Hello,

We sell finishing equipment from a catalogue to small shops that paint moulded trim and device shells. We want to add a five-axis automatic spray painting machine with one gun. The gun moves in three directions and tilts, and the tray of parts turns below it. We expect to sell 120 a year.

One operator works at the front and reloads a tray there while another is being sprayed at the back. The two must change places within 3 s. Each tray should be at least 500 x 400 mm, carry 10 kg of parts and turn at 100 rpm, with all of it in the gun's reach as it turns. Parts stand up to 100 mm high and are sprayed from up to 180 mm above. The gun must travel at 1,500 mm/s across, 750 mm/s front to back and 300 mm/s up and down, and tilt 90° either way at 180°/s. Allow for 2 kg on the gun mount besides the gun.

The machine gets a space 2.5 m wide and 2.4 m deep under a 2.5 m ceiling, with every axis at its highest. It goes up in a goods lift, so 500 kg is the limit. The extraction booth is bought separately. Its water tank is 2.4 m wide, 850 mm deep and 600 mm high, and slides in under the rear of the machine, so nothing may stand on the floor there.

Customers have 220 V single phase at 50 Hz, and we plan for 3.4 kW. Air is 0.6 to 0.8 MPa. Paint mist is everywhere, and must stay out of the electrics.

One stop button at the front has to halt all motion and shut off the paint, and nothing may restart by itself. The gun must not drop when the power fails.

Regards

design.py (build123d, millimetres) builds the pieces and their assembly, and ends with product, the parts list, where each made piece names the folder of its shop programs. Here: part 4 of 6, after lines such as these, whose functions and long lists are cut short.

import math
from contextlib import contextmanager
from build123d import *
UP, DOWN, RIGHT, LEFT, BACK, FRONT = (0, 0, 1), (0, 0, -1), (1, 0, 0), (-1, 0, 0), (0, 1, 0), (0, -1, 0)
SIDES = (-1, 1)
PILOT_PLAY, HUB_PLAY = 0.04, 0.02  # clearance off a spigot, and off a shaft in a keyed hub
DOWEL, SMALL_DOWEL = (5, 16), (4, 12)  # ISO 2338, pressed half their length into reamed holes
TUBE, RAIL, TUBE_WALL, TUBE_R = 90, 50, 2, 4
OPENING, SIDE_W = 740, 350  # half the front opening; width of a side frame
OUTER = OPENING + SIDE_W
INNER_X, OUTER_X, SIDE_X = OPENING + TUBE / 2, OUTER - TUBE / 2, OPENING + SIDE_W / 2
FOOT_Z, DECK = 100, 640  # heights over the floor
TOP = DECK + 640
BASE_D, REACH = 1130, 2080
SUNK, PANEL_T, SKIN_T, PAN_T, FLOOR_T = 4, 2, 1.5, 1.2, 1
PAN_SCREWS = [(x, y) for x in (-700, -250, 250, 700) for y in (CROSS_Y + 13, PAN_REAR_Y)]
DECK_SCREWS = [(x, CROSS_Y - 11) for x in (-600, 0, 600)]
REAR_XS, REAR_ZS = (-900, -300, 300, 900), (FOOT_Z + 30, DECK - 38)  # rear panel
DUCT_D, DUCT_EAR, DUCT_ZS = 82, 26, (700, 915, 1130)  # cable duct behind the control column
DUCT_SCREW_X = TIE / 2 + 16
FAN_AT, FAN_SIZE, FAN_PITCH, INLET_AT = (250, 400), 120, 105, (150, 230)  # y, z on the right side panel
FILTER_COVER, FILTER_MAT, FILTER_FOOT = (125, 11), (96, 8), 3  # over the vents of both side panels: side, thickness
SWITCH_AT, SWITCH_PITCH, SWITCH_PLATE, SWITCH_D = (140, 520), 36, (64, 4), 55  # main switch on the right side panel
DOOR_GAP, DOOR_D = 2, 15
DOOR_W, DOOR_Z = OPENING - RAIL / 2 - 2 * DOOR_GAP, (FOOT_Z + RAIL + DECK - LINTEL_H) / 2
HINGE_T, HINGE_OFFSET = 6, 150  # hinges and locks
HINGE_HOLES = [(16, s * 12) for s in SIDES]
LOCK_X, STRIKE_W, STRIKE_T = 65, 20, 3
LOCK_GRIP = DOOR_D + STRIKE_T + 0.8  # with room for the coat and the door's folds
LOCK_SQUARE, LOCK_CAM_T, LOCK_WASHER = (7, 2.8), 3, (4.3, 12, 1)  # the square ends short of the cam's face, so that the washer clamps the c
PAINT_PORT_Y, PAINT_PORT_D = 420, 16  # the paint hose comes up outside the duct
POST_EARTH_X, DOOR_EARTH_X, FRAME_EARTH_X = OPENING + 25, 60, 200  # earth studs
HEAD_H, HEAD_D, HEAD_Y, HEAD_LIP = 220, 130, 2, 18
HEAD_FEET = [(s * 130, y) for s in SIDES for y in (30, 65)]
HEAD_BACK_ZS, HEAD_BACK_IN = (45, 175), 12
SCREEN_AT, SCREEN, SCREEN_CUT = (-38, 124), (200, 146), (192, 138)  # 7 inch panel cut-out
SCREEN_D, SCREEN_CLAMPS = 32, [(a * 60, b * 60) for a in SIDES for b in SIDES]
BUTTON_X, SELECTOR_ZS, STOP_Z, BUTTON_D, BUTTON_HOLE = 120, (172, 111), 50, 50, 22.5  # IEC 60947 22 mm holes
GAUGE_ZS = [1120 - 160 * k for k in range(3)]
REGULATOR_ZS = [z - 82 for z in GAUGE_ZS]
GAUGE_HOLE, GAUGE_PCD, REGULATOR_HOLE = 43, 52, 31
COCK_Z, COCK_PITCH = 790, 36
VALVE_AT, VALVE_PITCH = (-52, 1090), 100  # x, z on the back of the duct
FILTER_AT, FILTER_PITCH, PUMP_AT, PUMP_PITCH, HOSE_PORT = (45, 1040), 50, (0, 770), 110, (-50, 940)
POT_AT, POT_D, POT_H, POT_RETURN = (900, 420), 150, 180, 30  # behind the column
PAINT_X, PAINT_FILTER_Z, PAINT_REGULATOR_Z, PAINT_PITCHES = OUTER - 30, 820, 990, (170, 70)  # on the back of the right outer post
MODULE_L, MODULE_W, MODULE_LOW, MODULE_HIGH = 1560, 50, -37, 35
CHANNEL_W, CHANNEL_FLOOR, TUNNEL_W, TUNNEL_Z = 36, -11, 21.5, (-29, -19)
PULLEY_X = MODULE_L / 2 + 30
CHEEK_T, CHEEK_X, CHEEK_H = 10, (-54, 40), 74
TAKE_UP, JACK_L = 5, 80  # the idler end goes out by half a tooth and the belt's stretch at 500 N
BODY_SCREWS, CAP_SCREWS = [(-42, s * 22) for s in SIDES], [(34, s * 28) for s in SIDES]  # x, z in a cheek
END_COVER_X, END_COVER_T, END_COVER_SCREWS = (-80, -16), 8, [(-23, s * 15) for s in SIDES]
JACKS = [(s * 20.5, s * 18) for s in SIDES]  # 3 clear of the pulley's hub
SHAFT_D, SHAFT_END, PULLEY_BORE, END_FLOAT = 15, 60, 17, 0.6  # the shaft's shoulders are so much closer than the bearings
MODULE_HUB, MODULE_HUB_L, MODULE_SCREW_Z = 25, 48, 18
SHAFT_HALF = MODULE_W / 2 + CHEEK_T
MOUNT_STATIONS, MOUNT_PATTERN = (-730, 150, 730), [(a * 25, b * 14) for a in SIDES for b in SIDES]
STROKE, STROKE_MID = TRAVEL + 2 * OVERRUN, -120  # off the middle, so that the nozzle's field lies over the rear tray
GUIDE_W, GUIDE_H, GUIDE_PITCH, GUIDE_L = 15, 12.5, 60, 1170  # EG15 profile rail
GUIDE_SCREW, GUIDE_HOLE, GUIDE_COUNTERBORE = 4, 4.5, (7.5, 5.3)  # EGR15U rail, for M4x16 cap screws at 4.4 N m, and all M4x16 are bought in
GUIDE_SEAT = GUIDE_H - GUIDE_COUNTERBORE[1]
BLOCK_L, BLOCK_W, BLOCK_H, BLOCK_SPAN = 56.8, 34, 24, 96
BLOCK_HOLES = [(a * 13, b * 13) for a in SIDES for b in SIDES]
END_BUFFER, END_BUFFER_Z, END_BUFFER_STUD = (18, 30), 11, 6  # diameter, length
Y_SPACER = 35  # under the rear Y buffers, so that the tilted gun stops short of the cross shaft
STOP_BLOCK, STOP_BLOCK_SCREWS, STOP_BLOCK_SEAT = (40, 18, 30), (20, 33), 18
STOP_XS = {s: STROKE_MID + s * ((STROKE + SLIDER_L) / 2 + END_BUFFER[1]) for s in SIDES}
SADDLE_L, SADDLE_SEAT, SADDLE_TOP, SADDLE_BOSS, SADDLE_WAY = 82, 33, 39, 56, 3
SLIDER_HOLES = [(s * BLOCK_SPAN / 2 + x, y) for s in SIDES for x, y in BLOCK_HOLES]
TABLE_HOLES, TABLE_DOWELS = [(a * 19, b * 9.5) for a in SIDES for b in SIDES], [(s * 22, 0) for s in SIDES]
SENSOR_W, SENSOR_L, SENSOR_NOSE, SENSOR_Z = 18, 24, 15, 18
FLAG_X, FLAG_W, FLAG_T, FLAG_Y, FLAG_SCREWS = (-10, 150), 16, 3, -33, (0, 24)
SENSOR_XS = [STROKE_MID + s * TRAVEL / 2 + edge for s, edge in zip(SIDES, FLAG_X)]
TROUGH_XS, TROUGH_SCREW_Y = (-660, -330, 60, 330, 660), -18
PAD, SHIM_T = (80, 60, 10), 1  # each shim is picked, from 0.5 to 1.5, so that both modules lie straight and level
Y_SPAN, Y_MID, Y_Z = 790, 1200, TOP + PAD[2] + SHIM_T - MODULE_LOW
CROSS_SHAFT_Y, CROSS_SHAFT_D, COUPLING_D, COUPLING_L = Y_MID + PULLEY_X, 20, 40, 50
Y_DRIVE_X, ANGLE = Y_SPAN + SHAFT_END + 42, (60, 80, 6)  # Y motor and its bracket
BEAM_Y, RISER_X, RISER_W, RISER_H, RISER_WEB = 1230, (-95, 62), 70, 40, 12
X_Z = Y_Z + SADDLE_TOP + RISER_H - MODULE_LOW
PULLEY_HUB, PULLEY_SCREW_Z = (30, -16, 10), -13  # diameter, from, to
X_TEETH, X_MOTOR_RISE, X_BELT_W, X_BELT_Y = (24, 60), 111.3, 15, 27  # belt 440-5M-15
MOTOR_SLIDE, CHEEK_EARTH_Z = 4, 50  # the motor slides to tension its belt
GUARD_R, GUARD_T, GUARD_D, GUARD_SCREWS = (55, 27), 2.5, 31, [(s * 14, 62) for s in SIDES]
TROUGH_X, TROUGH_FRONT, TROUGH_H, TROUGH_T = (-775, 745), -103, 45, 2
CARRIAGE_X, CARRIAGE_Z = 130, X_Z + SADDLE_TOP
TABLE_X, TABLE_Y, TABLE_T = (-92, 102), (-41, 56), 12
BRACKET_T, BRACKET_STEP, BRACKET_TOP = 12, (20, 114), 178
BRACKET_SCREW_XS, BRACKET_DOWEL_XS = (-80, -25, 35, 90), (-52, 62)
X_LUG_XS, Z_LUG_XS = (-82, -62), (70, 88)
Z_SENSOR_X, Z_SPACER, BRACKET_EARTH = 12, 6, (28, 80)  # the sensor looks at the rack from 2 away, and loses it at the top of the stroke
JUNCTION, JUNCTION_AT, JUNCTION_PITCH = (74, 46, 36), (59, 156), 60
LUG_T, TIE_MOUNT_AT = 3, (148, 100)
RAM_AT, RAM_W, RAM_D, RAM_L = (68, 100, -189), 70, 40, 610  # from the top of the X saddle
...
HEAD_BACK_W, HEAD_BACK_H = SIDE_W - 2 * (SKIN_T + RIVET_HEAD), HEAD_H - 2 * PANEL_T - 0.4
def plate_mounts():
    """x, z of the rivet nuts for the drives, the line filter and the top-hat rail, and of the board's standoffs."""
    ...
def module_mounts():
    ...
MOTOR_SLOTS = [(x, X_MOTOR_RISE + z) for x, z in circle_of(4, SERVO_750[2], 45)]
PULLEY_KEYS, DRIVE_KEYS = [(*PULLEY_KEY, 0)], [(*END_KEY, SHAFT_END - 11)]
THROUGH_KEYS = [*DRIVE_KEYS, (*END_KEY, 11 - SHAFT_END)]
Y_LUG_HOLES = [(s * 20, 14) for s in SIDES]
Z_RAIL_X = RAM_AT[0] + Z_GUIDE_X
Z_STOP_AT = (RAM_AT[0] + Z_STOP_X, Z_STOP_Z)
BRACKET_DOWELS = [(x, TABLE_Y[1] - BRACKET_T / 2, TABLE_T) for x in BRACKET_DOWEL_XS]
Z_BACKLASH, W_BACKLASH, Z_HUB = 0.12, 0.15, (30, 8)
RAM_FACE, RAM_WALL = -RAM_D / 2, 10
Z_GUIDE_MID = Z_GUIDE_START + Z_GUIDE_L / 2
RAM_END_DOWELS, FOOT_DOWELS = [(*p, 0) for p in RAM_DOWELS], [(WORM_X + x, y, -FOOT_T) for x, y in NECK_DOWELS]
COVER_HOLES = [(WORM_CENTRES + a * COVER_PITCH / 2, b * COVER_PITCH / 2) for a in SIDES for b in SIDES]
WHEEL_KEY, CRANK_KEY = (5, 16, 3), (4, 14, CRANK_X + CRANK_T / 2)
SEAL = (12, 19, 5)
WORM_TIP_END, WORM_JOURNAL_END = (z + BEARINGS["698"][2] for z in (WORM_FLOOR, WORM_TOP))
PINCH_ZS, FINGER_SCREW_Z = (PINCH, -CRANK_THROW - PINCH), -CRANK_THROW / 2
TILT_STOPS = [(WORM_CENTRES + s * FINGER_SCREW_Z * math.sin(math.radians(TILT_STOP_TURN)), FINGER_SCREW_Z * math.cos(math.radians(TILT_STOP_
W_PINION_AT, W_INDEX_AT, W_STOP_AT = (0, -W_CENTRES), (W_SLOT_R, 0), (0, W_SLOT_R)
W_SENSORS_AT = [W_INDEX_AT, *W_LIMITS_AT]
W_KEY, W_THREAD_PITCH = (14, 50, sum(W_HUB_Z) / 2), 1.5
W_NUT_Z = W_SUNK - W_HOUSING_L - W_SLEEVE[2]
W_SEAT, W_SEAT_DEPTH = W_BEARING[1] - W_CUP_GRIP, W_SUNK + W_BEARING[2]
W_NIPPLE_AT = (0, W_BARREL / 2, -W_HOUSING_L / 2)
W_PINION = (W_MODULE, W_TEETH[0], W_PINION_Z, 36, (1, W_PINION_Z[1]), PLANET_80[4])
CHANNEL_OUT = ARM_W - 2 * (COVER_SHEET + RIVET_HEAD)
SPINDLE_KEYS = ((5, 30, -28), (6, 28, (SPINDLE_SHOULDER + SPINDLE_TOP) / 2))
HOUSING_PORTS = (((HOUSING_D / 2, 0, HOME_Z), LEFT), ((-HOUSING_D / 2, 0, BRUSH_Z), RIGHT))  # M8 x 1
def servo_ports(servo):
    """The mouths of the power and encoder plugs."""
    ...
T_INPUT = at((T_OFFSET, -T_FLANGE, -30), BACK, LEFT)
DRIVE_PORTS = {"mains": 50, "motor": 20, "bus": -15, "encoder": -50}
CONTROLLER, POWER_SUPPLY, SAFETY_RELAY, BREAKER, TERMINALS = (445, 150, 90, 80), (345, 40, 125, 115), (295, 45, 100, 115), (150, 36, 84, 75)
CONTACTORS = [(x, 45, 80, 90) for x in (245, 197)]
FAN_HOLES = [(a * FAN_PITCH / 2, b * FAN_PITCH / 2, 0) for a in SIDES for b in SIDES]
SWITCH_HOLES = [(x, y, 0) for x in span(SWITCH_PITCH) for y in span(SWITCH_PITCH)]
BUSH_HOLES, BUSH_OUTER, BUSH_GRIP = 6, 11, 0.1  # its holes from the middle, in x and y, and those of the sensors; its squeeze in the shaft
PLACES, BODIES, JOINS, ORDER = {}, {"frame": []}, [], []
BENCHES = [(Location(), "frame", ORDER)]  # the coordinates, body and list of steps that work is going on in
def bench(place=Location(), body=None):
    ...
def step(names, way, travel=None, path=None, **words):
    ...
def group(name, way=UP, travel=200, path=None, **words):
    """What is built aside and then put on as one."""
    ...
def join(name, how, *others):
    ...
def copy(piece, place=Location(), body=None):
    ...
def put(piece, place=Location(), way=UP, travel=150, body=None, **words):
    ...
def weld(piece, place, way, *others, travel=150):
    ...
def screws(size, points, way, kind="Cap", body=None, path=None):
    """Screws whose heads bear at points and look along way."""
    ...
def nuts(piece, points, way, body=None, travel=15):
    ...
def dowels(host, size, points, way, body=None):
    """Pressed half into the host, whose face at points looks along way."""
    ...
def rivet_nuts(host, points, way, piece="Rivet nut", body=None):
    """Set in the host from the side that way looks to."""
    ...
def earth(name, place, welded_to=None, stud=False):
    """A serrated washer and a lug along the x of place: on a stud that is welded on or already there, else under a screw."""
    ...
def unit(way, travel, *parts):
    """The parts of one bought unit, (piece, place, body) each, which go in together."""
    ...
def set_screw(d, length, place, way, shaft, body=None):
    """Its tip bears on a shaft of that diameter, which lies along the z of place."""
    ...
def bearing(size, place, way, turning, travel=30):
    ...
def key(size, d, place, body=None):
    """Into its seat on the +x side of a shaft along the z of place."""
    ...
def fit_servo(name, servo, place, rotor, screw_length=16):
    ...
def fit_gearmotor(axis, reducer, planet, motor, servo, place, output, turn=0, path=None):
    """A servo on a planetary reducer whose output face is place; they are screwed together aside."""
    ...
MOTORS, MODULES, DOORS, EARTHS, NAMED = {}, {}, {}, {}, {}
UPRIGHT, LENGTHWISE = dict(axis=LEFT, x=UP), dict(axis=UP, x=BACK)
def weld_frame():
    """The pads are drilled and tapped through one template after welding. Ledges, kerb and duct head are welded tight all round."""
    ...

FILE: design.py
def fit_w_drive():
    t, turning = W_PLATE[2], "arm"
    with bench(Pos(0, W_Y, W_Z)):
        with group("W housing", DOWN, 40):
            housing = put("W housing")
            for end in (Location(), at((0, 0, -W_HOUSING_L), DOWN)):
                with bench(end):
                    cup, _ = unit(UP, 50, ("W bearing cup", Pos(0, 0, -W_SEAT_DEPTH)), ("W bearing cone", Pos(0, 0, -W_SEAT_DEPTH), turning))
                    seal = put("W seal", Pos(0, 0, -W_SEAL[2] - 1), travel=30)  # it also keeps the cone in until the shaft is there
                    put("W sleeve", Pos(0, 0, -W_SUNK), travel=30, body=turning)
                join(housing, "press", cup, seal)
            put("Grease nipple", at(W_NIPPLE_AT, BACK), BACK, 20)
        screws("M8x25", [(*p, -2 * t) for p in circle_of(6, W_FLANGE_PCD)], DOWN, path=[(0, 0, -180), (0, 400, 0)])
        drive = at((*W_PINION_AT, -t), UP, FRONT)
        fit_gearmotor("w", "Reducer 80 two-stage", PLANET_80_TWO_STAGE, "Servo 400 braked", SERVO_BRAKED, drive, "w pinion", W_PINION_TURN, [(0, 0, -50), (0, -250, 0), (-500, 0, 0)])
        screws("M6x20", [(x, y - W_CENTRES, 0) for x, y in circle_of(4, PLANET_80[2], 45)], UP)
        pinion = drive * Pos(0, 0, t) * Rot(0, 0, W_PINION_TURN)
        NAMED["w pinion"] = put("W pinion", pinion, UP, 40, "w pinion")
        set_screw(4, 8, pinion * Pos(0, 0, (W_PINION[4][0] + W_PINION_Z[0]) / 2), BACK, PLANET_80[4], "w pinion")
        for point in W_SENSORS_AT:
            put("W sensor", Pos(*point, W_GEAR_Z[0] - 2), DOWN, 30)
            put("Nut M12x1", at((*point, -t), DOWN), DOWN, 50)
        join(put("W buffer", Pos(*W_STOP_AT), travel=40), "press", "W stop-1")
        with bench(body=turning):
            with group("W shaft", UP, 240):
                spindle = put("W shaft")
                join(key(W_KEY, W_SHAFT_D, Location()), "press", spindle)
                NAMED["w gear"] = put("W gear", Location(), DOWN, 250)
            put("W lock nut", Pos(0, 0, W_NUT_Z - W_NUT_H), DOWN, 30)


def fit_deck():
    with group("pan", UP, 150):
        pan = NAMED["pan"] = put("Pan", Pos(0, 0, DECK))
        collar = weld("Collar", Pos(0, W_Y, DECK + PAN_T), UP, pan)
        join(put("Collar felt", Pos(0, W_Y, DECK + PAN_T + COLLAR_H - FELT_H), travel=20), "glue", collar)
    join(pan, "glue", *NAMED["deck edge"])
    screws("M4x12", [(*p, DECK + PAN_T) for p in PAN_SCREWS], UP, "Button")
    deck = put("Front deck", Pos(0, 0, DECK + PAN_T))
    screws("M4x12", [(*p, DECK + PAN_T + SKIN_T) for p in DECK_SCREWS], UP, "Button")
    join(put("Deck mat", Pos(0, 0, DECK + PAN_T + SKIN_T)), "rests", deck)
    put("Rear panel", at((0, BASE_D + PAN_T, 0), FRONT), BACK)
    screws("M4x12", [(x, BASE_D + PAN_T, z) for x in REAR_XS for z in REAR_ZS], BACK, "Button")


STATIONS = {"front tray": at((0, W_Y - STATION, CHANNEL_Z + CHANNEL_H), UP, LEFT), "rear tray": at((0, W_Y + STATION, CHANNEL_Z + CHANNEL_H))}


def fit_tray_drive(tray):
    rotor = tray + " rotor"
    with group(tray + " gearmotor", path=[(0, 0, -4), (0, -130, 0), (0, 0, 120)]):
        case, sleeve, worm = unit(UP, 50, ("Tray reducer", Location()), ("Tray reducer output", Location(), tray), ("Tray reducer input", T_INPUT, rotor))
        stator, spindle = fit_servo("Servo 400", SERVO_400, T_INPUT, rotor)
    join(worm, "clamp", spindle)
    MOTORS[tray] = dict(by=[stator, spindle], gearing=[worm, sleeve], place=BENCHES[-1][0] * T_INPUT, servo=SERVO_400)
    with group(tray + " spindle", UP, 80):
        spindle = put("Spindle", body=tray)
        rings = [bearing("6005", Pos(0, 0, z), way, tray, 90) for z, way in zip(SPINDLE_SEATS, (DOWN, UP))]
        join(put("Spindle housing", travel=140), "press", rings[1][0])
        for size, d in zip(SPINDLE_KEYS, (T_BORE, CAP_BORE)):
            join(key(size, d, Location(), tray), "press", spindle)
    join(spindle, "press", *[inner for _, inner in rings])
    screws("M6x25", [(*p, BRIDGE[2] + 8) for p in circle_of(4, T_PCD, 45)], UP)
    for piece, gap, (point, way) in zip(("Tray sensor", "Earthing brush"), (1, 0), HOUSING_PORTS):
        with bench(at(point, way)):
            put(piece, Pos(0, 0, (HOUSING_D - WAIST_D) / 2 - gap), DOWN, 30)
            put("Nut M8x1", at(axis=DOWN), DOWN, 30)


def fit_carrier(tray, turn):
    top = CAP_Z[1] + CARRIER_BAR
    put("Spindle cap", travel=80)
    put("End washer", Pos(0, 0, CAP_Z[1]), travel=20)
    screws("M8x20", [(0, 0, CAP_Z[1] + END_WASHER[2])], UP)
    arms = []
    for k in range(4):
        with bench(Rot(0, 0, turn + 90 * k)):
            with group(f"{tray} arm {k}", UP, 30):
                arms.append(put("Carrier arm", Pos(0, 0, CAP_Z[1])))
                put("Tray stop", Pos(STOP_RS[k % 2], 0, top), travel=30)
                screws("M4x25", [(STOP_RS[k % 2] + STOP_SCREW_X, 0, CAP_Z[1])], DOWN)
                if k % 2 == 0:
                    join(put("Tray peg", Pos(TRAY_PEG_R, 0, top), travel=30), "press", arms[-1])
                if k == 3:
                    join(put("Dowel {}x{}".format(*TRAY_KEY), Pos(TRAY_KEY_R, 0, CAP_Z[1]), travel=30), "press", arms[-1])
            screws("M5x25", [(r, 0, top) for r in CARRIER_HOLES], UP, "Flat")
    with bench(Rot(0, 0, turn) * Pos(0, 0, top)):
        with group(tray, UP, 60):
            NAMED[tray] = put("Tray")
            strips = [put("Fixture strip", at((x, 0, TRAY_T), **LENGTHWISE), travel=40) for x in STRIP_XS]
            screws("M4x6", [(x, s * STRIP_SCREW_Y, TRAY_T + STRIP_WALL) for x in STRIP_XS for s in SIDES], UP, "Button", path=[(0, 0, 2 * STRIP[1])])
        join(NAMED[tray], "rests", *arms)
        for strip, x in zip(strips, STRIP_XS):
            parts = [copy("Workpiece", Pos(x, y, TRAY_T + STRIP[1])) for y in PART_YS]
            step(parts, UP, 30)
            for part in parts:
                join(part, "rests", strip)


def fit_arm():
    with bench(body="arm"):
        with group("arm", UP, 60):
            channel = put("Arm channel", Pos(0, W_Y, CHANNEL_Z))
            weld("Hub plate", Pos(0, W_Y, CHANNEL_Z + CHANNEL_T), UP, channel)
            for place in STATIONS.values():
                weld("Bridge", place, UP, channel)
            earth("arm", at((0, W_Y + ARM_EARTH_Y, CHANNEL_Z + CHANNEL_T), UP, FRONT), channel)
            for s in SIDES:
                rivet_nuts(channel, [(s * CHANNEL_OUT / 2, W_Y + y, ARM_Z + ARM_SCREW_Z) for y in ARM_SCREW_YS], (s, 0, 0), "Arm rivet nut")
            for tray, place in STATIONS.items():
                with bench(place):
                    fit_tray_drive(tray)
        screws("M8x30", [(x, W_Y + y, CHANNEL_Z + CHANNEL_T + HUB_PLATE[2]) for x, y in circle_of(6, W_HEAD_PCD)], UP)
        join(put("Cable bush", Pos(0, W_Y, CHANNEL_Z + 12), travel=100), "press", "W shaft-1")
        with group("arm cover", UP, 220):
            cover = put("Arm cover", Pos(0, W_Y, ARM_Z))
            for s in SIDES:
                weld("Arm end", at((0, W_Y + s * (ARM_L - COVER_SHEET) / 2 + COVER_SHEET / 2, ARM_Z), FRONT), (0, s, 0), cover)
        for s in SIDES:
            screws("M4x12", [(s * ARM_W / 2, W_Y + y, ARM_Z + ARM_SCREW_Z) for y in ARM_SCREW_YS], (s, 0, 0), "Button")
    for (tray, place), turn in zip(STATIONS.items(), (0, 90)):
        with bench(place, tray):
            fit_carrier(tray, turn)


def fit_module_end(end, turning, shaft_piece, keys, toward=1, motor_cheek=False):
    """The end at +x or -x; the shaft's long end points to toward * y."""
    axle = at((end * PULLEY_X, 0, 0), (0, toward, 0))
    rings = []

    def cheek(side):
        with bench(Pos(end * PULLEY_X, 0, 0)), group(f"{turning} cheek {len(PLACES.get('Bearing 6902 outer', ()))}", (0, side, 0), 45):
            with bench(at((0, side * MODULE_W / 2, 0), (0, 0, end * side), (end, 0, 0))):
                plate_name = put("Motor cheek" if motor_cheek and side > 0 else "Cheek")
                outer, inner = bearing("6902", at(axis=BACK), FRONT, turning)
        join(outer, "press", plate_name)
        rings.append(inner)

    def cheek_screws(side, size, points):
        screws(size, [(end * (PULLEY_X + x), side * SHAFT_HALF, z) for x, z in points], (0, side, 0))

    cheek(-1)
    cheek_screws(-1, "M5x16", BODY_SCREWS)
    with bench(body=turning), group(f"{turning} pulley {len(PLACES.get('Module pulley', ()))}", BACK, 100):
        spindle = put(shaft_piece, axle)
        join(key(PULLEY_KEYS[0], PULLEY_BORE, axle), "press", spindle)
        pulley = put("Module pulley", axle, FRONT, 100)
        set_screw(4, 4, axle * Pos(0, 0, MODULE_SCREW_Z), LEFT, PULLEY_BORE - HUB_PLAY)
    put("End cap", at((end * PULLEY_X, 0, 0), UP, (end, 0, 0)), BACK, 70)
    cheek(1)
    cheek_screws(1, "M5x16", BODY_SCREWS)
    for side in SIDES:
        cheek_screws(side, "M5x18", CAP_SCREWS)
    for size in keys:
        join(key(size, SHAFT_D, axle, turning), "press", spindle)
    join(spindle, "press", *rings)
    return spindle, pulley


def build_module(name, slider_x, slider, drive_end, turning, shaft_piece, keys, toward, sensors):
    """One belt module; its slider belongs to the body slider."""
    floor, idler = CHANNEL_FLOOR, name + " idler"
    put("Module body")
    put("Guide rail", Pos(STROKE_MID, 0, floor), travel=60)
    screws(f"M{GUIDE_SCREW}x16", [(STROKE_MID + x, 0, floor + GUIDE_SEAT) for x in guide_holes(GUIDE_L)], UP)
    for s in SIDES:
        put("Guide block", Pos(slider_x + s * BLOCK_SPAN / 2, 0, floor), RIGHT, MODULE_L, slider)
    buffers = []
    for s, x in STOP_XS.items():
        with bench(at((x, 0, floor), UP, (s, 0, 0))):
            with group(f"{name} stop {s}", UP, 60):
                put("Stop block")
                spacer = Y_SPACER if slider == "beam" and s == drive_end else 0
                if spacer:
                    put("Buffer spacer", at((0, 0, END_BUFFER_Z - floor), LEFT), LEFT, 20)
                buffers.append(put("End buffer", at((-spacer, 0, END_BUFFER_Z - floor), LEFT), LEFT, 20))
            screws("M5x25", [(a, 0, STOP_BLOCK_SEAT) for a in STOP_BLOCK_SCREWS], UP)
    clamp = put("Belt clamp", Pos(slider_x, 0, 0), travel=40, body=slider)
    spindle, pulley = fit_module_end(drive_end, turning, shaft_piece, keys, toward, name == "x")
    _, idler_pulley = fit_module_end(-drive_end, idler, "Idler shaft", ())
    out, face = (-drive_end, 0, 0), PULLEY_X + CHEEK_X[1]
    step([copy("Nut M5", at((-drive_end * face, -drive_end * y, z), out)) for y, z in JACKS], out, 15)
    screws(f"M5x{JACK_L}", [(-drive_end * (MODULE_L / 2 + JACK_L), -drive_end * y, z) for y, z in JACKS], out, "Jack")
    if sensors:
        for x in SENSOR_XS:
            fit_sensor(at((x, -MODULE_W / 2, SENSOR_Z), FRONT, UP))
    MODULES[name] = dict(shaft=spindle, pulley=pulley, idler=idler_pulley, clamp=clamp, buffers=buffers, place=BENCHES[-1][0], slider=(slider_x, slider))


def close_module(name):
    """Once the module is screwed down, the belt is threaded in and the clamp plates grip its ends."""
    module = MODULES[name]
    x, slider = module["slider"]
    screws("M4x35", module_mounts() if name != "x" else [p for p in module_mounts() if abs(p[0]) > STROKE / 2], UP, "Button")
    module["belt"] = put("Module belt", way=None, in_place="threaded")
    with bench(Pos(x, 0, 0), slider):
        dowels(put("Saddle", travel=30), DOWEL, [(*p, SADDLE_TOP) for p in TABLE_DOWELS], UP)
        step([copy("Clamp plate", Rot(0, 0, turn)) for turn in (0, 180)], UP, 30)
        screws("M4x25", [(*p, SADDLE_SEAT) for p in SLIDER_HOLES], UP)
    for s in SIDES:
        with bench(at((s * PULLEY_X, 0, CHEEK_H / 2), UP, (s, 0, 0))):
            put("End cover", travel=20)
            screws("M4x14", [(*p, END_COVER_T) for p in END_COVER_SCREWS], UP, "Flat")


def fit_sensor(place, spacer=0):
    with bench(place):
        if spacer:
            put("Sensor spacer", travel=20)
        put("Sensor", Pos(0, 0, spacer), travel=20)
        screws("M4x30" if spacer else "M4x20", [(0, 0, spacer + SENSOR_W - 4)], UP)


def fit_flag(place):
    with bench(place):
        put("Sensor flag", Pos(0, FLAG_Y, -FLAG_T), DOWN, 20)
        screws("M3x8", [(x, FLAG_Y, -FLAG_T) for x in FLAG_SCREWS], DOWN, "Flat")


def fit_y_axis():
    """The modules' x points to the front, so that their stroke lies toward the rear."""
    places = {s: at((s * Y_SPAN, Y_MID, Y_Z), UP, FRONT) for s in SIDES}
    line = lambda x, way: at((x, CROSS_SHAFT_Y, Y_Z), way, FRONT)
    joint = Y_SPAN - SHAFT_END - 1
    feet = [(s * Y_SPAN, Y_MID - y) for s in SIDES for y in MOUNT_STATIONS] + [(Y_DRIVE_X - ANGLE[0] / 2, CROSS_SHAFT_Y)]
    step([copy("Pad shim", at((*p, TOP + PAD[2]), **LENGTHWISE)) for p in feet], UP, 20)
    with bench(places[-1]):
        with group("left module", UP, 40):
            build_module("left y", Y_MID - BEAM_Y, "beam", -1, "y shaft", "Drive shaft", DRIVE_KEYS, 1, False)
        close_module("left y")
    with bench(body="y shaft"):
        left = put("Coupling", line(-joint, RIGHT), RIGHT, 40)
        cross = put("Cross shaft", line(0, RIGHT), RIGHT, 40)
        right = put("Coupling", line(joint, LEFT), RIGHT, 40)
    with bench(places[1]):
        with group("right module", BACK, 40):
            build_module("right y", Y_MID - BEAM_Y, "beam", -1, "y shaft", "Through shaft", THROUGH_KEYS, 1, True)
        close_module("right y")
    outer = put("Coupling", line(Y_SPAN + SHAFT_END + 1, RIGHT), RIGHT, 40, "y shaft")
    with group("y drive", RIGHT, 60):
        put("Y drive bracket", at((Y_DRIVE_X, CROSS_SHAFT_Y, Y_Z), UP, LEFT))
        output = fit_gearmotor("y", "Reducer 80", PLANET_80, "Servo 750", SERVO_750, line(Y_DRIVE_X, LEFT), "y shaft")
        screws("M6x16", [(Y_DRIVE_X - ANGLE[2], CROSS_SHAFT_Y + y, Y_Z + z) for y, z in circle_of(4, PLANET_80[2], 45)], LEFT)
    screws("M4x14", [(Y_DRIVE_X - ANGLE[0] / 2 + x, CROSS_SHAFT_Y + y, Y_Z + MODULE_LOW + ANGLE[2]) for y, x in MOUNT_PATTERN], UP)
    join(left, "clamp", MODULES["left y"]["shaft"], cross)
    join(right, "clamp", MODULES["right y"]["shaft"], cross)
    join(outer, "clamp", MODULES["right y"]["shaft"], output)


def fit_beam():
    for s in SIDES:
        with bench(at((s * Y_SPAN, BEAM_Y, Y_Z + SADDLE_TOP), UP, (s, 0, 0))):
            with group(f"riser {s}", UP, 30):
                put("Riser")
                if s > 0:
                    fit_flag(at(x=FRONT))
                    put("Y chain lug", way=RIGHT, travel=20)
                    screws("M4x10", [(RISER_X[1] + LUG_T, y, z) for y, z in Y_LUG_HOLES], RIGHT)
            screws("M6x25", [(x, y, RISER_WEB) for y, x in TABLE_HOLES], UP)
    with bench(Pos(0, BEAM_Y, X_Z)):
        with group("x module", UP, 60):
            build_module("x", CARRIAGE_X, "carriage", 1, "x shaft", "Drive shaft", DRIVE_KEYS, 1, True)
            NAMED["trough"] = put("Chain trough", Pos(0, 0, MODULE_LOW), DOWN, 60)
            screws("M4x10", [(x, TROUGH_SCREW_Y, MODULE_LOW - TROUGH_T) for x in TROUGH_XS], DOWN, "Button")
        close_module("x")
        with bench(Pos(PULLEY_X, MODULE_W / 2, 0)):
            motor = at((0, 0, X_MOTOR_RISE), BACK)
            earth("beam", at((0, 0, CHEEK_EARTH_Z), FRONT))
            stator, spindle = fit_servo("Servo 750", SERVO_750, motor, "x rotor", 25)
            nuts("Lock nut M6", [(x, CHEEK_T, z) for x, z in MOTOR_SLOTS], BACK)
            small = put("Motor pulley", at((0, X_BELT_Y, X_MOTOR_RISE), BACK), BACK, 40, "x rotor")
            large = put("Beam pulley", at((0, X_BELT_Y, 0), BACK), BACK, 40, "x shaft")
            for z, d, body in ((X_MOTOR_RISE, SERVO_750[4], "x rotor"), (0, SHAFT_D, "x shaft")):
                set_screw(4, 6, at((0, X_BELT_Y + PULLEY_SCREW_Z, z), BACK), LEFT, d, body)
            belt = put("Motor belt", Pos(0, X_BELT_Y, 0), None, in_place="wound")
            put("Belt guard", Pos(0, CHEEK_T, 0), BACK, 50)
            screws("M4x40", [(x, CHEEK_T + GUARD_D, z) for x, z in GUARD_SCREWS], BACK)
            MOTORS["x"] = dict(by=[stator, spindle], gearing=[small, large], belt=belt, place=BENCHES[-1][0] * motor, servo=SERVO_750)


def build_wrist():
    """In the wrist's coordinates. The wheel goes in first, with both bearings pressed on its shaft, and the worm, with its upper bearing, is screwed down through its teeth."""
    tilt, face, width = at((0, WORM_CENTRES, 0), RIGHT, DOWN), WRIST_X[1], BEARINGS["6801"][2]
    housing = put("Wrist housing")
    lower = bearing("698", Pos(0, 0, WORM_FLOOR), UP, "r rotor", 70)
    with group("worm wheel", RIGHT, 60):
        with bench(body="gun"):
            output = put("Wrist shaft", tilt)
            join(key(WHEEL_KEY, WHEEL_BORE, tilt), "press", output)
            wheel = put("Worm wheel", tilt, RIGHT, 90)
            set_screw(4, 5, tilt * Pos(0, 0, WHEEL_SCREW_Z), LEFT, WHEEL_BORE - HUB_PLAY)
        deep = bearing("6801", tilt * Pos(0, 0, WHEEL_SEAT[0] - width), LEFT, "gun")
        near = bearing("6801", tilt * Pos(0, 0, WHEEL_SEAT[1]), RIGHT, "gun", 60)
    # The gear room holds 15 ml of oil: the cover's face is bedded in anaerobic flange sealant, free of silicone, and the two stop screws are set with thread sealant.
    with group("wrist cover", RIGHT, 60):
        cover = put("Wrist cover")
        join(put("Shaft seal", tilt * Pos(0, 0, face + COVER_T - SEAL[2] - 1), RIGHT, 20), "press", cover)
    screws("M3x14", [(face + COVER_T, y, z) for y, z in COVER_HOLES], RIGHT)
    screws("M4x8", [(face + COVER_T, y, z) for y, z in TILT_STOPS], RIGHT)
    with group("worm", UP, 70, lead=WORM_LEAD, at=list(BENCHES[-1][0].position)):
        with bench(body="r rotor"):
            spindle = put("Worm shaft")
            worm = put("Worm", way=DOWN, travel=70)
            join(put("Worm pin", at((-5, 0, WORM_PIN_Z), RIGHT), RIGHT, 20), "press", spindle, worm)
        upper = bearing("698", Pos(0, 0, WORM_TOP), UP, "r rotor", WORM_SHAFT_L)
    put("Worm shim", Pos(0, 0, WORM_JOURNAL_END), travel=WORM_SHAFT_L)
    dowels(housing, SMALL_DOWEL, [(*WRIST_DOWEL, WRIST_Z[1])], UP)
    join(housing, "press", lower[0], upper[0])  # each by a sleeve on its outer ring
    join(spindle, "press", upper[1])
    join(output, "press", deep[1], near[1])
    fit_sensor(Pos(*WRIST_SENSOR_AT, WRIST_Z[1]))
    join(key(CRANK_KEY, WRIST_SHAFT_D, tilt, "gun"), "press", output)
    MOTORS["r"] = dict(gearing=[worm, wheel], shaft=spindle, output=output, servo=SERVO_100)

def fit_gun():
    """In the wrist's coordinates."""
    output = MOTORS["r"]["output"]
    with bench(Pos(CRANK_X, WORM_CENTRES, 0)):
        with group("crank", RIGHT, 40):
            crank = put("Crank")
            put("Tilt finger", way=LEFT, travel=20)
            screws("M4x8", [(-FINGER_T, 0, FINGER_SCREW_Z)], LEFT)
            earth("crank", at((CRANK_EARTH_X, CRANK_W / 2, FINGER_SCREW_Z), BACK, UP))
        rod = put("Gun rod", at((0, 0, -CRANK_THROW), RIGHT), RIGHT, 40)
        screws("M4x20", [(CRANK_T / 2, -CRANK_W / 2, z) for z in PINCH_ZS], FRONT)
    join(crank, "clamp", output, rod)
    gun = Pos(GUN_X, WORM_CENTRES, -CRANK_THROW)
    unit(RIGHT, 70, ("Gun", gun), ("Air cap", gun))
    set_screw(6, 16, gun, BACK, WRIST_SHAFT_D)


def build_ram():
    """In the ram's coordinates."""
    ram = put("Ram")
    guide = at((Z_GUIDE_X, RAM_FACE, Z_GUIDE_MID), FRONT, UP)
    with bench(guide):
        put("Ram rail", travel=30)
        screws(f"M{GUIDE_SCREW}x16", [(x, 0, GUIDE_SEAT) for x in guide_holes(Z_GUIDE_L)], UP)
    NAMED["z blocks"] = [put("Guide block", at((Z_GUIDE_X, RAM_FACE, z - RAM_AT[2]), FRONT, UP), UP, RAM_L, "carriage") for z in Z_BLOCK_ZS]
    NAMED["rack"] = put("Rack", Pos(RACK_BACK, RAM_FACE, RACK_Z), FRONT, 30)
    screws("M4x25", [(RACK_BACK + RACK_HOLE_X, RAM_FACE - RACK_W, RACK_Z + z) for z in RACK_HOLE_ZS], FRONT)
    NAMED["z buffers"] = [put("Buffer", at((Z_STOP_X, RAM_FACE, z), FRONT), FRONT, 30) for z in Z_BUFFER_ZS]
    screws("M4x16", [(Z_STOP_X, RAM_FACE - BUFFER_SEAT, z) for z in Z_BUFFER_ZS], FRONT)
    earth("ram", at((RAM_W / 2, *RAM_EARTH), RIGHT, UP))
    earth("ram foot", at((RAM_W / 2, *GUN_EARTH), RIGHT, BACK))
    put("Ram chain lug", way=FRONT, travel=20)
    screws("M4x12", [(x, RAM_FACE - LUG_T, z) for x, z in RAM_LUG_HOLES], FRONT)
    dowels(ram, SMALL_DOWEL, RAM_END_DOWELS, DOWN)
    with group("ram foot", DOWN, 30):
        with bench(Pos(WORM_X, 0, -FOOT_T - NECK_H)):
            dowels(put("Neck"), SMALL_DOWEL, [(*p, NECK_H) for p in NECK_DOWELS], UP)
            screws("M4x6", [(0, -NECK_D / 2, NECK_OIL_Z)], FRONT, "Button")
        put("Ram foot", travel=30)
        screws("M5x16", [(WORM_X + x, y, -FOOT_T / 2) for x, y in NECK_TOP_HOLES], UP)
    screws("M5x25", [(*p, -FOOT_T) for p in RAM_PORTS], DOWN)
    with bench(Pos(WORM_X, 0, -WRIST_DROP)):
        with group("wrist", DOWN, WORM_SHAFT_L):
            build_wrist()
        screws("M5x65", [(*p, WRIST_Z[0]) for p in NECK_LOW_HOLES], DOWN)
    coupling = put("Tilt coupling", Pos(WORM_X, 0, RAM_L + 4), travel=30, body="r rotor")
    dowels(ram, SMALL_DOWEL, [(*p, RAM_L) for p in RAM_DOWELS], UP)
    put("Tilt motor mount", Pos(0, 0, RAM_L), travel=60)
    screws("M5x25", [(*p, RAM_L + MOUNT_WEB) for p in RAM_PORTS], UP)
    motor = at((WORM_X, 0, RAM_L + MOUNT_H), DOWN, BACK)
    stator, spindle = fit_servo("Servo 100", SERVO_100, motor, "r rotor")
    join(coupling, "clamp", spindle, MOTORS["r"]["shaft"])
    MOTORS["r"].update(by=[stator, spindle], place=BENCHES[-1][0] * motor)


def fit_carriage():
    face = TABLE_Y[1] - BRACKET_T
    with group("carriage", UP, 40):
        put("Carriage plate")
        fit_flag(Location())
        with group("z bracket", UP, 30):
            dowels(put("Z bracket"), DOWEL, BRACKET_DOWELS, DOWN)
        screws("M6x25", [(x, face + BRACKET_T / 2, 0) for x in BRACKET_SCREW_XS], DOWN)
        NAMED["z stop"] = put("Z stop", at((Z_STOP_AT[0], TABLE_Y[1], Z_STOP_AT[1]), BACK), BACK, 30)
        screws("M6x25", [(Z_STOP_AT[0], face, Z_STOP_AT[1])], FRONT)
        fit_sensor(at((Z_SENSOR_X, TABLE_Y[1], TABLE_T / 2), BACK), Z_SPACER)
        earth("carriage", at((BRACKET_EARTH[0], face, BRACKET_EARTH[1]), FRONT, UP))
    screws("M6x25", [(*p, TABLE_T) for p in TABLE_HOLES], UP)
    fit_gearmotor("z", "Reducer 60", PLANET_60, "Servo 400 braked", SERVO_BRAKED, at((Z_PINION_X, face, Z_PINION_Z), BACK), "z pinion")
    screws("M5x20", [(Z_PINION_X + x, TABLE_Y[1], Z_PINION_Z + z) for x, z in circle_of(4, PLANET_60[2], 45)], BACK)
    pinion = at((Z_PINION_X, TABLE_Y[1] + 1 + Z_HUB[1], Z_PINION_Z), BACK)
    NAMED["z pinion"] = put("Z pinion", pinion, BACK, 40, "z pinion")
    set_screw(4, 8, pinion * Pos(0, 0, -Z_HUB[1] / 2), BACK, PLANET_60[4], "z pinion")
    put("Pinion guard", Pos(0, TABLE_Y[1], 0), BACK, 40)
    screws("M4x35", [(x, TABLE_Y[1] + PINION_GUARD_D, z) for x, z in PINION_GUARD_SCREWS], BACK, "Button")
    with bench(Pos(*RAM_AT), "ram"), group("ram", BACK, 60):
        build_ram()
    screws("M4x16", [(Z_RAIL_X + x, face, z + rise) for z in Z_BLOCK_ZS for x, rise in BLOCK_HOLES], FRONT)
    with bench(Pos(*RAM_AT) * Pos(WORM_X, 0, -WRIST_DROP), "gun"):
        fit_gun()
    put("Junction box", at((JUNCTION_AT[0], face, JUNCTION_AT[1]), FRONT), FRONT, 30)
    screws("M4x12", [(JUNCTION_AT[0] + s * JUNCTION_PITCH / 2, face - 4, JUNCTION_AT[1]) for s in SIDES], FRONT)
    for piece, xs in (("X chain lug", X_LUG_XS), ("Z chain plate", Z_LUG_XS)):
        put(piece, way=FRONT, travel=10)
        screws("M4x10", [(x, TABLE_Y[0] - LUG_T, TABLE_T / 2) for x in xs], FRONT)
    with bench(at((TIE_MOUNT_AT[0], TABLE_Y[0] - LUG_T, TIE_MOUNT_AT[1]), FRONT)):
        put("Tie mount", travel=10)
        screws("M4x12", [(0, 0, 2)], UP, "Button")
        nuts("Lock nut M4", [(0, 0, -LUG_T)], DOWN)


CHAINS = {  # place, sizes, the way its anchor stands from the fixed run, the two bodies, the thickness of what the anchor stands on
    "Y chain": (at(Y_LOOP, UP, FRONT), Y_CHAIN, 1, ("frame", "beam"), PANEL_T),
    "X chain": (at(X_LOOP), X_CHAIN, 1, ("beam", "carriage"), TROUGH_T),
    "Z chain": (at(Z_LOOP, BACK, DOWN), Z_CHAIN, -1, ("carriage", "ram"), LUG_T)}


def fit_chains():
    for piece, (place, chain, stands, (fixed, moving), t) in CHAINS.items():
        width, height, r, _, run = chain
        floor, bolts = -r - stands * height / 2, anchor_holes(chain)
        with bench(place, fixed):
            put("Chain anchor", at(((bolts[0][0] + bolts[1][0]) / 2, width / 2, floor), (0, 0, stands), (stands, 0, 0)), (0, 0, stands), 40)
            screws("M4x12", [(*p, floor + stands * ANCHOR[2]) for p in bolts], (0, 0, stands), "Button")
            nuts("Lock nut M4", [(*p, floor - stands * t) for p in bolts], (0, 0, -stands), travel=TUBE + 30 if fixed == "frame" else 15)
        with bench(place, moving):
            put(piece, way=LEFT, travel=run)
            screws("M4x12", [(run - x, 0, r - height / 2 + 3) for x in CHAIN_HOLES], UP, "Button")
            nuts("Lock nut M4", [(run - x, 0, r - height / 2 - LUG_T) for x in CHAIN_HOLES], DOWN)
    for place in (at(past_x_chain(0, 0, X_LOOP[0] + X_CHAIN[4] + 11), RIGHT), at(z_lane(0, 0, Z_LOOP[2] - Z_CHAIN[3] - 12), UP, LEFT)):
        put("Cable tie", place, None, body="carriage", in_place="tied")


def on_plate(x, z, depth=0):
    return x, PLATE_Y - depth, z


DRIVES = {"w": "400", "front tray": "400", "rear tray": "400", "y": "750", "x": "750", "z": "400", "r": "100"}
RAIL_DEVICES = [("Controller", CONTROLLER), ("Power supply", POWER_SUPPLY), ("Safety relay", SAFETY_RELAY), *[("Contactor", device) for device in CONTACTORS], ("Breaker", BREAKER), ("Terminal block", TERMINALS)]


def fit_electrics():
    with bench(at((OUTER - SUNK - SKIN_T, *FAN_AT), LEFT)):
        put("Fan", path=[(0, 0, 600), (-400, 0, 0)])
    for s in SIDES:
        with bench(at((s * (OUTER - SUNK), *FAN_AT), (s, 0, 0))):
            unit(UP, 20, ("Filter cover", Location()), ("Filter mat", Location()))
            screws("M4x12", [(x, y, FILTER_FOOT) for x, y, _ in FAN_HOLES], UP, "Button")
            if s < 0:
                nuts("Lock nut M4", [(x, y, -SKIN_T) for x, y, _ in FAN_HOLES], DOWN)
    with bench(at((OUTER - SUNK, *SWITCH_AT), RIGHT)):
        put("Main switch", Pos(0, 0, -SKIN_T), path=[(0, 0, -600), (-400, 0, 0)])
        put("Switch handle", travel=20)
        screws("M4x12", [(x, y, SWITCH_PLATE[1]) for x, y, _ in SWITCH_HOLES], UP, "Button")
    put("Mains inlet", at((OUTER - SUNK, *INLET_AT), RIGHT), RIGHT, 20)
    put("Nut M20x1.5", at((OUTER - SUNK - SKIN_T, *INLET_AT), LEFT), LEFT, 20)
    mounts, posts = plate_mounts()
    with group("electrics", FRONT, 450):
        sheet = put("Mounting plate", at((0, PLATE_Y + PANEL_T, 0), FRONT))
        join(put("Clinch stud", at(on_plate(*EARTH_AT, -PANEL_T), FRONT), BACK, 20), "press", sheet)
        rivet_nuts(sheet, [on_plate(*p) for p in mounts], FRONT)
        step([copy("Servo drive " + watts, at(on_plate(x, DRIVE_Z), FRONT)) for x, watts in zip(DRIVE_XS, DRIVES.values())], FRONT, 30)
        put("Line filter", at(on_plate(*MAINS_FILTER_AT), FRONT), FRONT, 30)
        screws("M4x12", [on_plate(x, z, 3) for x, z in mounts if z != DIN_Z], FRONT, "Button")
        rail = put("Top hat rail", at(on_plate(0, DIN_Z), FRONT), FRONT, 30)
        screws("M4x12", [on_plate(x, DIN_Z, 1) for x in DIN_SCREW_XS], FRONT, "Button")
        for piece, device in RAIL_DEVICES:
            join(put(piece, at(on_plate(device[0], DIN_Z), FRONT), FRONT, 30), "snap", rail)
        earth("plate", at(on_plate(*EARTH_AT), FRONT), stud=True)
        step([copy("Standoff", at(on_plate(*p), FRONT)) for p in posts], FRONT, 20)
        nuts("Nut M3", [on_plate(*p, -PANEL_T) for p in posts], BACK)
        put("Interface board", at(on_plate(*BOARD_AT, STANDOFF_L), FRONT), FRONT, 20)
        screws("M3x6", [on_plate(*p, STANDOFF_L + BOARD[2]) for p in posts], FRONT, "Button")
    screws("M4x12", [on_plate(*p) for p in PLATE_SCREWS], FRONT, "Button")


def fit_column():
    with bench(Pos(SIDE_X, 0, 0)):
        for gauge, regulator in zip(GAUGE_ZS, REGULATOR_ZS):
            face = at((0, SUNK, gauge), FRONT)
            unit(FRONT, 50, ("Gauge", face), ("Gauge dial", face))
            screws("M3x8", [(x, SUNK - 2, gauge + z) for x, z in circle_of(3, GAUGE_PCD, 60)], FRONT, "Button")
            nuts("Nut M3", [(x, SUNK + PANEL_T, gauge + z) for x, z in circle_of(3, GAUGE_PCD, 60)], BACK)
            put("Regulator", at((0, SUNK + PANEL_T, regulator), FRONT), BACK, 50)
            put("Regulator nut", at((0, SUNK, regulator), FRONT), FRONT, 50)
            for s in SIDES:
                put("Push-in fitting", at((s * 21, SUNK + PANEL_T + 25, regulator), (s, 0, 0)), (s, 0, 0), 15)
        valves, air, pump = duct_mounts()
        with bench(Pos(0, TUBE, 0)):
            with group("duct", path=[(0, 150, 0), (400, 0, 0)]):
                duct = put("Duct")
                rivet_nuts(duct, [(x, DUCT_D - PANEL_T, z) for x, z in valves], FRONT)
                rivet_nuts(duct, [(x, DUCT_D, z) for x, z in air + pump], BACK)
                put("Valve island", at((VALVE_AT[0], DUCT_D - PANEL_T, VALVE_AT[1]), FRONT), FRONT, 100)
                screws("M4x12", [(x, DUCT_D - PANEL_T - 3, z) for x, z in valves], FRONT, "Button")
                for piece, (x, z), points in (("Air filter", FILTER_AT, air), ("Paint pump", PUMP_AT, pump)):
                    put(piece, at((x, DUCT_D, z), BACK, LEFT), BACK, 30)
                    screws("M4x12", [(a, DUCT_D + 3, b) for a, b in points], BACK, "Button")
                put("Grommet", at((HOSE_PORT[0], DUCT_D, HOSE_PORT[1]), FRONT), BACK, 20)
            screws("M4x12", [(s * DUCT_SCREW_X, PANEL_T, z) for s in SIDES for z in DUCT_ZS], BACK, "Button")
        with bench(Pos(0, 0, TOP)):
            put("Head shell", at((0, HEAD_Y, HEAD_H / 2), BACK), UP, 30)
            screws("M4x12", [(*p, SKIN_T) for p in HEAD_FEET], UP, "Button")
            put("Head edge guard", Pos(0, HEAD_RISE_Y, 0), travel=20)
            face = at((SCREEN_AT[0], HEAD_Y, SCREEN_AT[1]), FRONT)
            with bench(face):
                unit(UP, 50, ("Touch panel", Location()), ("Touch screen", Location()))
                step([copy("Panel clamp", Pos(x, y, -SCREEN_D) * Rot(0, 0, 180 * (y < 0))) for x, y in SCREEN_CLAMPS], DOWN, 100)
                screws("M4x8", [(*p, -SCREEN_D - 2) for p in SCREEN_CLAMPS], DOWN)
            for piece, z in (("Selector", SELECTOR_ZS[0]), ("Selector", SELECTOR_ZS[1]), ("Stop button", STOP_Z)):
                put(piece, at((BUTTON_X, HEAD_Y, z), FRONT), FRONT, 70)
                put("Button nut", at((BUTTON_X, HEAD_Y + SKIN_T, z), BACK), BACK, 70)
            y = HEAD_Y + HEAD_D - HEAD_BACK_IN
            with group("head back", BACK, 30):
                back = put("Head back", at((0, HEAD_Y + HEAD_D, HEAD_H / 2), FRONT))
                join(put("Head seal", at((0, HEAD_Y + HEAD_D, HEAD_H / 2), FRONT), FRONT, 30), "glue", back)
                for s in SIDES:
                    rivet_nuts(back, [(s * HEAD_BACK_W / 2, y, z) for z in HEAD_BACK_ZS], (s, 0, 0), "Head rivet nut")
            for s in SIDES:
                screws("M4x12", [(s * SIDE_W / 2, y, z) for z in HEAD_BACK_ZS], (s, 0, 0), "Button")
    put("Air cock", at((OUTER, TUBE / 2, COCK_Z), RIGHT), RIGHT, 20)
    screws("M4x12", [(OUTER + 3, TUBE / 2, COCK_Z + s * COCK_PITCH / 2) for s in SIDES], RIGHT, "Button")
    for piece, z in (("Paint filter", PAINT_FILTER_Z), ("Paint regulator", PAINT_REGULATOR_Z)):
        put(piece, at((PAINT_X, TUBE, z), BACK, LEFT), BACK, 30)
    screws("M4x12", [(PAINT_X, TUBE + 3, z) for z in paint_mounts()], BACK, "Button")


def hang_door(side, name):
    """In coordinates whose x runs from the hinges to the lock."""
    lock, spot = name + " lock", at((OPENING - LOCK_X, 0, 0), FRONT)
    with bench(at((side * OPENING, 0, DOOR_Z), (0, 0, -side), (-side, 0, 0)), name):
        with group(name, FRONT, 60):
            middle = at((DOOR_GAP + DOOR_W / 2, 0, 0), BACK)
            door = put("Door", middle)
            join(put("Door seal", middle, BACK, 30), "glue", door)
            earth(name, at((DOOR_EARTH_X, SKIN_T, 0), BACK, (0, 0, side)), door)
            for z in span(2 * HINGE_OFFSET):
                leaves = unit(FRONT, 20, ("Hinge fixed leaf", Pos(0, -HINGE_T, z), "frame"), ("Hinge moving leaf", Pos(0, -HINGE_T, z)))
                screws("M4x12", [(x, -HINGE_T, z + rise) for x, rise in HINGE_HOLES], FRONT, "Flat")
                nuts("Nut M4", [(x, SKIN_T, z + rise) for x, rise in HINGE_HOLES], BACK)
            barrel, knob = unit(FRONT, 40, ("Lock body", spot), ("Lock knob", spot, lock))
            put("Nut M20x1.5", at((OPENING - LOCK_X, SKIN_T, 0), BACK), BACK, 30)
        screws("M4x16", [(-x, -HINGE_T, z + rise) for z in span(2 * HINGE_OFFSET) for x, rise in HINGE_HOLES], FRONT, "Flat", "frame")
        from_above = [(0, 60, 0), (0, 0, -side * 400)]
        put("Lock cam", spot, body=lock, path=from_above)
        put("Lock washer", at((OPENING - LOCK_X, LOCK_GRIP + LOCK_CAM_T, 0), BACK), body=lock, path=from_above)
        screws("M4x10", [(OPENING - LOCK_X, LOCK_GRIP + LOCK_CAM_T + LOCK_WASHER[2], 0)], BACK, body=lock, path=from_above)
    DOORS[name] = dict(side=side, door=door, leaves=leaves, lock=[knob, barrel])


def fit_all():
    weld_frame()
    fit_w_drive()
    fit_electrics()
    hang_door(-1, "left door")
    hang_door(1, "right door")
    fit_deck()
    fit_arm()
    fit_column()
    fit_y_axis()
    with bench(body="beam"):
        fit_beam()
    with bench(Pos(CARRIAGE_X, BEAM_Y, CARRIAGE_Z), "carriage"):
        fit_carriage()
    fit_chains()
    join(put("Paint pot", Pos(*POT_AT, DECK + PAN_T), RIGHT, 300), "rests", NAMED["pan"])


def copies(piece, shape):
    return [place * shape for place in PLACES[piece]]


# ================================================================ cables and hoses
# Supply rails
#   220 V 50 Hz, 16 A: inlet, main switch, breaker C20, line filter, two contactors in series, terminal block, and three 2.5 mm2 cores to each drive.
#   Earth, 4 mm2: from the inlet to the terminal block, and from there to studs on the mounting plate, the frame and the arm, and through the chains to beam, carriage, ram and the gun's crank.
#     Each door has a strap, and each tray spindle a carbon brush that is wired to the arm's stud.
#   24 V, 5 A: the power supply hangs on the breaker ahead of the contactors; it feeds the controller, the touch panel, the safety relay and the interface board (J1, 1.4 A).
#   Air, 0.6 to 0.8 MPa: cock, filter regulator, valve manifold.
# Motors: each has its own drive, a 4 x 0.75 motor cable with an earth core (12 A peak at 750 W) and a screened encoder cable; the drives hang on the controller's bus.
#   w: under the deck. front tray, rear tray: through the W shaft. y: up the column and along the top sheet.
#   x: Y chain. z: Y and X chains. r: Y, X and Z chains.
#   All seven leads in the W shaft are torsion cable for 360 degrees a metre each way, and are gripped in the bush untwisted with the arm at 90 degrees: they twist a quarter turn each way.
# Brakes, 24 V 0.3 A each: Z on output J7 of the interface board, by its own cable through the Y and X chains; W on J8.
# Sensors, 24 V NPN, to inputs J10 to J16 of the board: both ends of Y and of X, W home; Z and R home through the junction box and one multicore; both trays' homes through the W shaft.
#   Both ends of W go straight to the controller's limit inputs, which feed them; it then brakes the arm at the drive's peak.
# Valves, 24 V 3 W each: outputs J3 to J6. Fan, 24 V 4 W: J9, always on. The board hands its inputs and outputs to the controller on J17.
# Both contacts of the stop button go to the safety relay. At once it tells the controller, which brakes every axis, and takes the feed J2 from the board's outputs:
#   the Z and W brakes set, and the valves vent the gun and the pump. Half a second later it drops both contactors.
#   It stays off until the upper selector is turned to start and let go, and only if both contactors have opened. The lower selector goes to the controller.
# Air hoses: valve 1 to the gun's trigger; valves 2 and 3 through the upper regulators to its atomising and fan air; valve 4 to the pump; the lowest regulator pilots the paint regulator.
# Paint hoses, all outside the duct: strainer in the pot, pump, filter with surge chamber, paint regulator, gun. A return bleeds from the regulator to the pot, so that the pressure falls once the pump stops.
POWER, SIGNAL, THIN, HOSE, MAIN_HOSE = (7, "black rubber"), (5, "black rubber"), (3.5, "black rubber"), (6, "#2f86e0 plastic"), (8, "#2f86e0 plastic")
FIXED_WIRE, MAINS_CABLE, EARTH_WIRE = (7, "grey plastic"), (10, "black rubber"), (4, "#8fbf30 plastic")


def lead(kind, *runs):
    """A cable round the corners of runs, (body, corner, ...) each; a corner's fourth number is its radius, else that is three and a bit diameters."""
    d, finish = kind
    corners = [(body, Vector(*c[:3]), c[3] if len(c) > 3 else 3.2 * d) for body, *points in runs for c in map(tuple, points)]
    ways = [(b[1] - a[1]).normalized() for a, b in zip(corners, corners[1:])]
    through = []
    for (body, point, radius), before, after in zip(corners, ways[:1] + ways, ways + ways[-1:]):
        back = radius * math.tan(math.radians(before.get_angle(after)) / 2)
        for spot, way in ((point - before * back, before), (point + after * back, after)):
            if not through or (spot - Vector(*through[-1][1])).length > 0.5:
                through.append([body, [round(c, 1) for c in spot], [round(c, 3) for c in way]])
    return {"d": d, "finish": finish, "through": through}


def plug(axis, encoder, out=0):
    """A point out from a servo's power or encoder plug."""
    motor = MOTORS[axis]
    return tuple((motor["place"] * Pos(*servo_ports(motor["servo"])[encoder]) * Pos(out, 0, 0)).position)


def drive_port(axis, port):
    return on_plate(DRIVE_XS[list(DRIVES).index(axis)], DRIVE_Z + DRIVE_PORTS[port], DRIVE_DEPTH)


def terminal(device, row, dx=0):
    """A screw terminal in the upper (1) or lower (-1) row of a device on the top-hat rail."""
    x, _, h, depth = device
    return on_plate(x + dx, DIN_Z + row * (h / 2 - 6), depth - 12)


def board_plug(name):
    return on_plate(BOARD_AT[0] + BOARD_PLUGS[name][0], BOARD_AT[1] + BOARD_PLUGS[name][1], STANDOFF_L + BOARD[2] + 8)


def out_of(point, y):
    """Straight forward from a terminal on the mounting plate."""
    return point, (point[0], y, point[2])


def jumper(kind, start, end, y):
    return lead(kind, ("frame", *out_of(start, y), *out_of(end, y)[::-1]))


def in_chain(piece, across, layer):
    """The way through a chain in one of its lanes; layer 1 lies on the inside of the bend."""
    place, (_, _, r, fixed_run, moving_run), _, (fixed, moving), _ = CHAINS[piece]
    r -= layer * LANE / 2
    spot = lambda x, z: tuple((place * Pos(x, across * LANE, z)).position)
    return (fixed, spot(fixed_run, -r)), (moving, (*spot(-r, -r), r), (*spot(-r, r), r), spot(moving_run, r))


def rise(across, layer, z):
    """Up the duct from z, through the cable entry, and back over the top sheet."""
    x, y, over = Y_LOOP[0] + across * LANE, RISE_Y + layer * LANE / 2, TOP + 36 - layer * LANE / 2
    return (x, y, z), (x, y, over), (x, 240, over)


def y_lane(across, layer, y):
    """In line with the fixed run of the Y chain."""
    return Y_LOOP[0] + across * LANE, y, Y_LOOP[2] - Y_CHAIN[2] - layer * LANE / 2


def to_beam(start, across, layer, z=None):
    """From the corners start, up the column and through the Y chain; a start that has come up by itself goes straight in."""
    way = () if start[-1][2] > TOP else (*rise(across, layer, z or start[-1][2]), y_lane(across, layer, PAINT_PORT_Y + 100))
    return ("frame", *start, *way), *in_chain("Y chain", across, -layer)


def beam_loop(across, layer):
    """From the Y chain's moving end, round over the right module and back to the mouth of the trough."""
    r, z = 65 + across * LANE, Y_LOOP[2] + Y_CHAIN[2] + layer * LANE / 2
    x, y = Y_LOOP[0] + across * LANE, Y_LOOP[1] - Y_CHAIN[4] - 20 - r
    return (x, y, z, r), (x - 2 * r, y, z, r), (x - 2 * r, X_LOOP[1] - across * LANE, z)


def to_carriage(start, across, layer, z=None):
    """Then along the blue trough and through the X chain."""
    return *to_beam(start, across, layer, z), ("beam", *beam_loop(across, layer)), *in_chain("X chain", -across, layer)


def past_x_chain(across, layer, x):
    return x, X_LOOP[1] - across * LANE, X_LOOP[2] + X_CHAIN[2] - layer * LANE / 2


def z_lane(across, layer, z, run=-1):
    """In line with the fixed (-1) or the moving (1) run of the Z chain."""
    return Z_LOOP[0] + across * LANE, Z_LOOP[1] + run * (Z_CHAIN[2] - layer * LANE / 2), z


Z_ENTRY, Z_EXIT = X_LOOP[2] + X_CHAIN[2] - 14, Z_LOOP[2] - Z_CHAIN[4]


def to_ram(start, across, layer, z=None):
    """Then over the Z motor and through the Z chain."""
    bend = z_lane(across, layer, Z_ENTRY - layer * LANE / 2)
    return *to_carriage(start, across, layer, z), ("carriage", past_x_chain(across, layer, CARRIAGE_X + 20), (*bend, 45)), *in_chain("Z chain", -across, layer)


def motor_cables():
    listed = []
    for encoder, (kind, port) in enumerate(((POWER, "motor"), (SIGNAL, "encoder"))):
        layer = 2 * encoder - 1
        start = {axis: out_of(drive_port(axis, port), y) for axis, y in zip(DRIVES, (205, 195, 185, 170, 180, 190, 200))}
        ends = {axis: (plug(axis, encoder, 30), plug(axis, encoder)) for axis in DRIVES}
        z = start["w"][1][2]
        low = plug("w", encoder)[2]
        listed.append(lead(kind, ("frame", *start["w"], (30, start["w"][1][1], z), (0, PLATE_Y, low), plug("w", encoder))))
        for s, tray in zip(SIDES, STATIONS):
            x, y, run = -s * BUSH_HOLES, W_Y + layer * BUSH_HOLES, -70 - 10 * s
            below, floor, plug_x = W_Z + W_SHAFT_END - 110 + 10 * layer, CHANNEL_Z + 52 - 4 * layer, ends[tray][0][0]
            listed.append(lead(kind, ("frame", *start[tray], (run, start[tray][1][1], z), (run, PLATE_Y, below), (run, y, below), (x, y, below), (x, y, below + 30)),
                               ("arm", (x, y, CHANNEL_Z), (x, y, floor), (plug_x, W_Y + s * 150, floor), (plug_x, W_Y + s * 250, ends[tray][0][2]), *ends[tray])))
        x, floor = Y_LOOP[0] + 62 + 4 * layer, TOP + PANEL_T + kind[0] / 2
        plug_x, rear, height = ends["y"][0]
        listed.append(lead(kind, ("frame", *start["y"], *rise(4, layer, z), (x, 340, floor), (x, rear - 260, floor), (plug_x, rear - 120, height), plug("y", encoder))))
        x, y, level, _ = beam_loop(3, layer)[0]
        turn = (x, y + 4 * layer, level), (x, y + 4 * layer, level + 60 - 8 * layer), (x, 1080, level + 60 - 8 * layer)
        listed.append(lead(kind, *to_beam(start["x"], 3, layer), ("beam", *turn, (x - 20, *ends["x"][0][1:], 45), ends["x"][1])))
        listed.append(lead(kind, *to_carriage(start["z"], 2, layer), ("carriage", past_x_chain(2, layer, ends["z"][0][0]), *ends["z"])))
        turn = z_lane(-2, layer, Z_EXIT - 40, 1)
        listed.append(lead(kind, *to_ram(start["r"], -2, layer), ("ram", turn, (turn[0] - 8 * layer, ends["r"][0][1], turn[2]), (turn[0] - 8 * layer, *ends["r"][0][1:]), *ends["r"])))
    brake = (plug("z", 0, 20)[0], plug("z", 0)[1] + 5, plug("z", 0)[2] - 4)
    listed.append(lead(THIN, *to_carriage(out_of(board_plug("z brake"), 300), -1, -1), ("carriage", past_x_chain(-1, -1, brake[0]), brake, (plug("z", 0)[0], *brake[1:]))))
    start, (_, y, z) = out_of(board_plug("w brake"), 235), plug("w", 0)
    listed.append(lead(THIN, ("frame", *start, (*start[1][:2], 200), (6, start[1][1], 200), (6, PLATE_Y, z - 5), (6, y, z - 5))))
    return listed
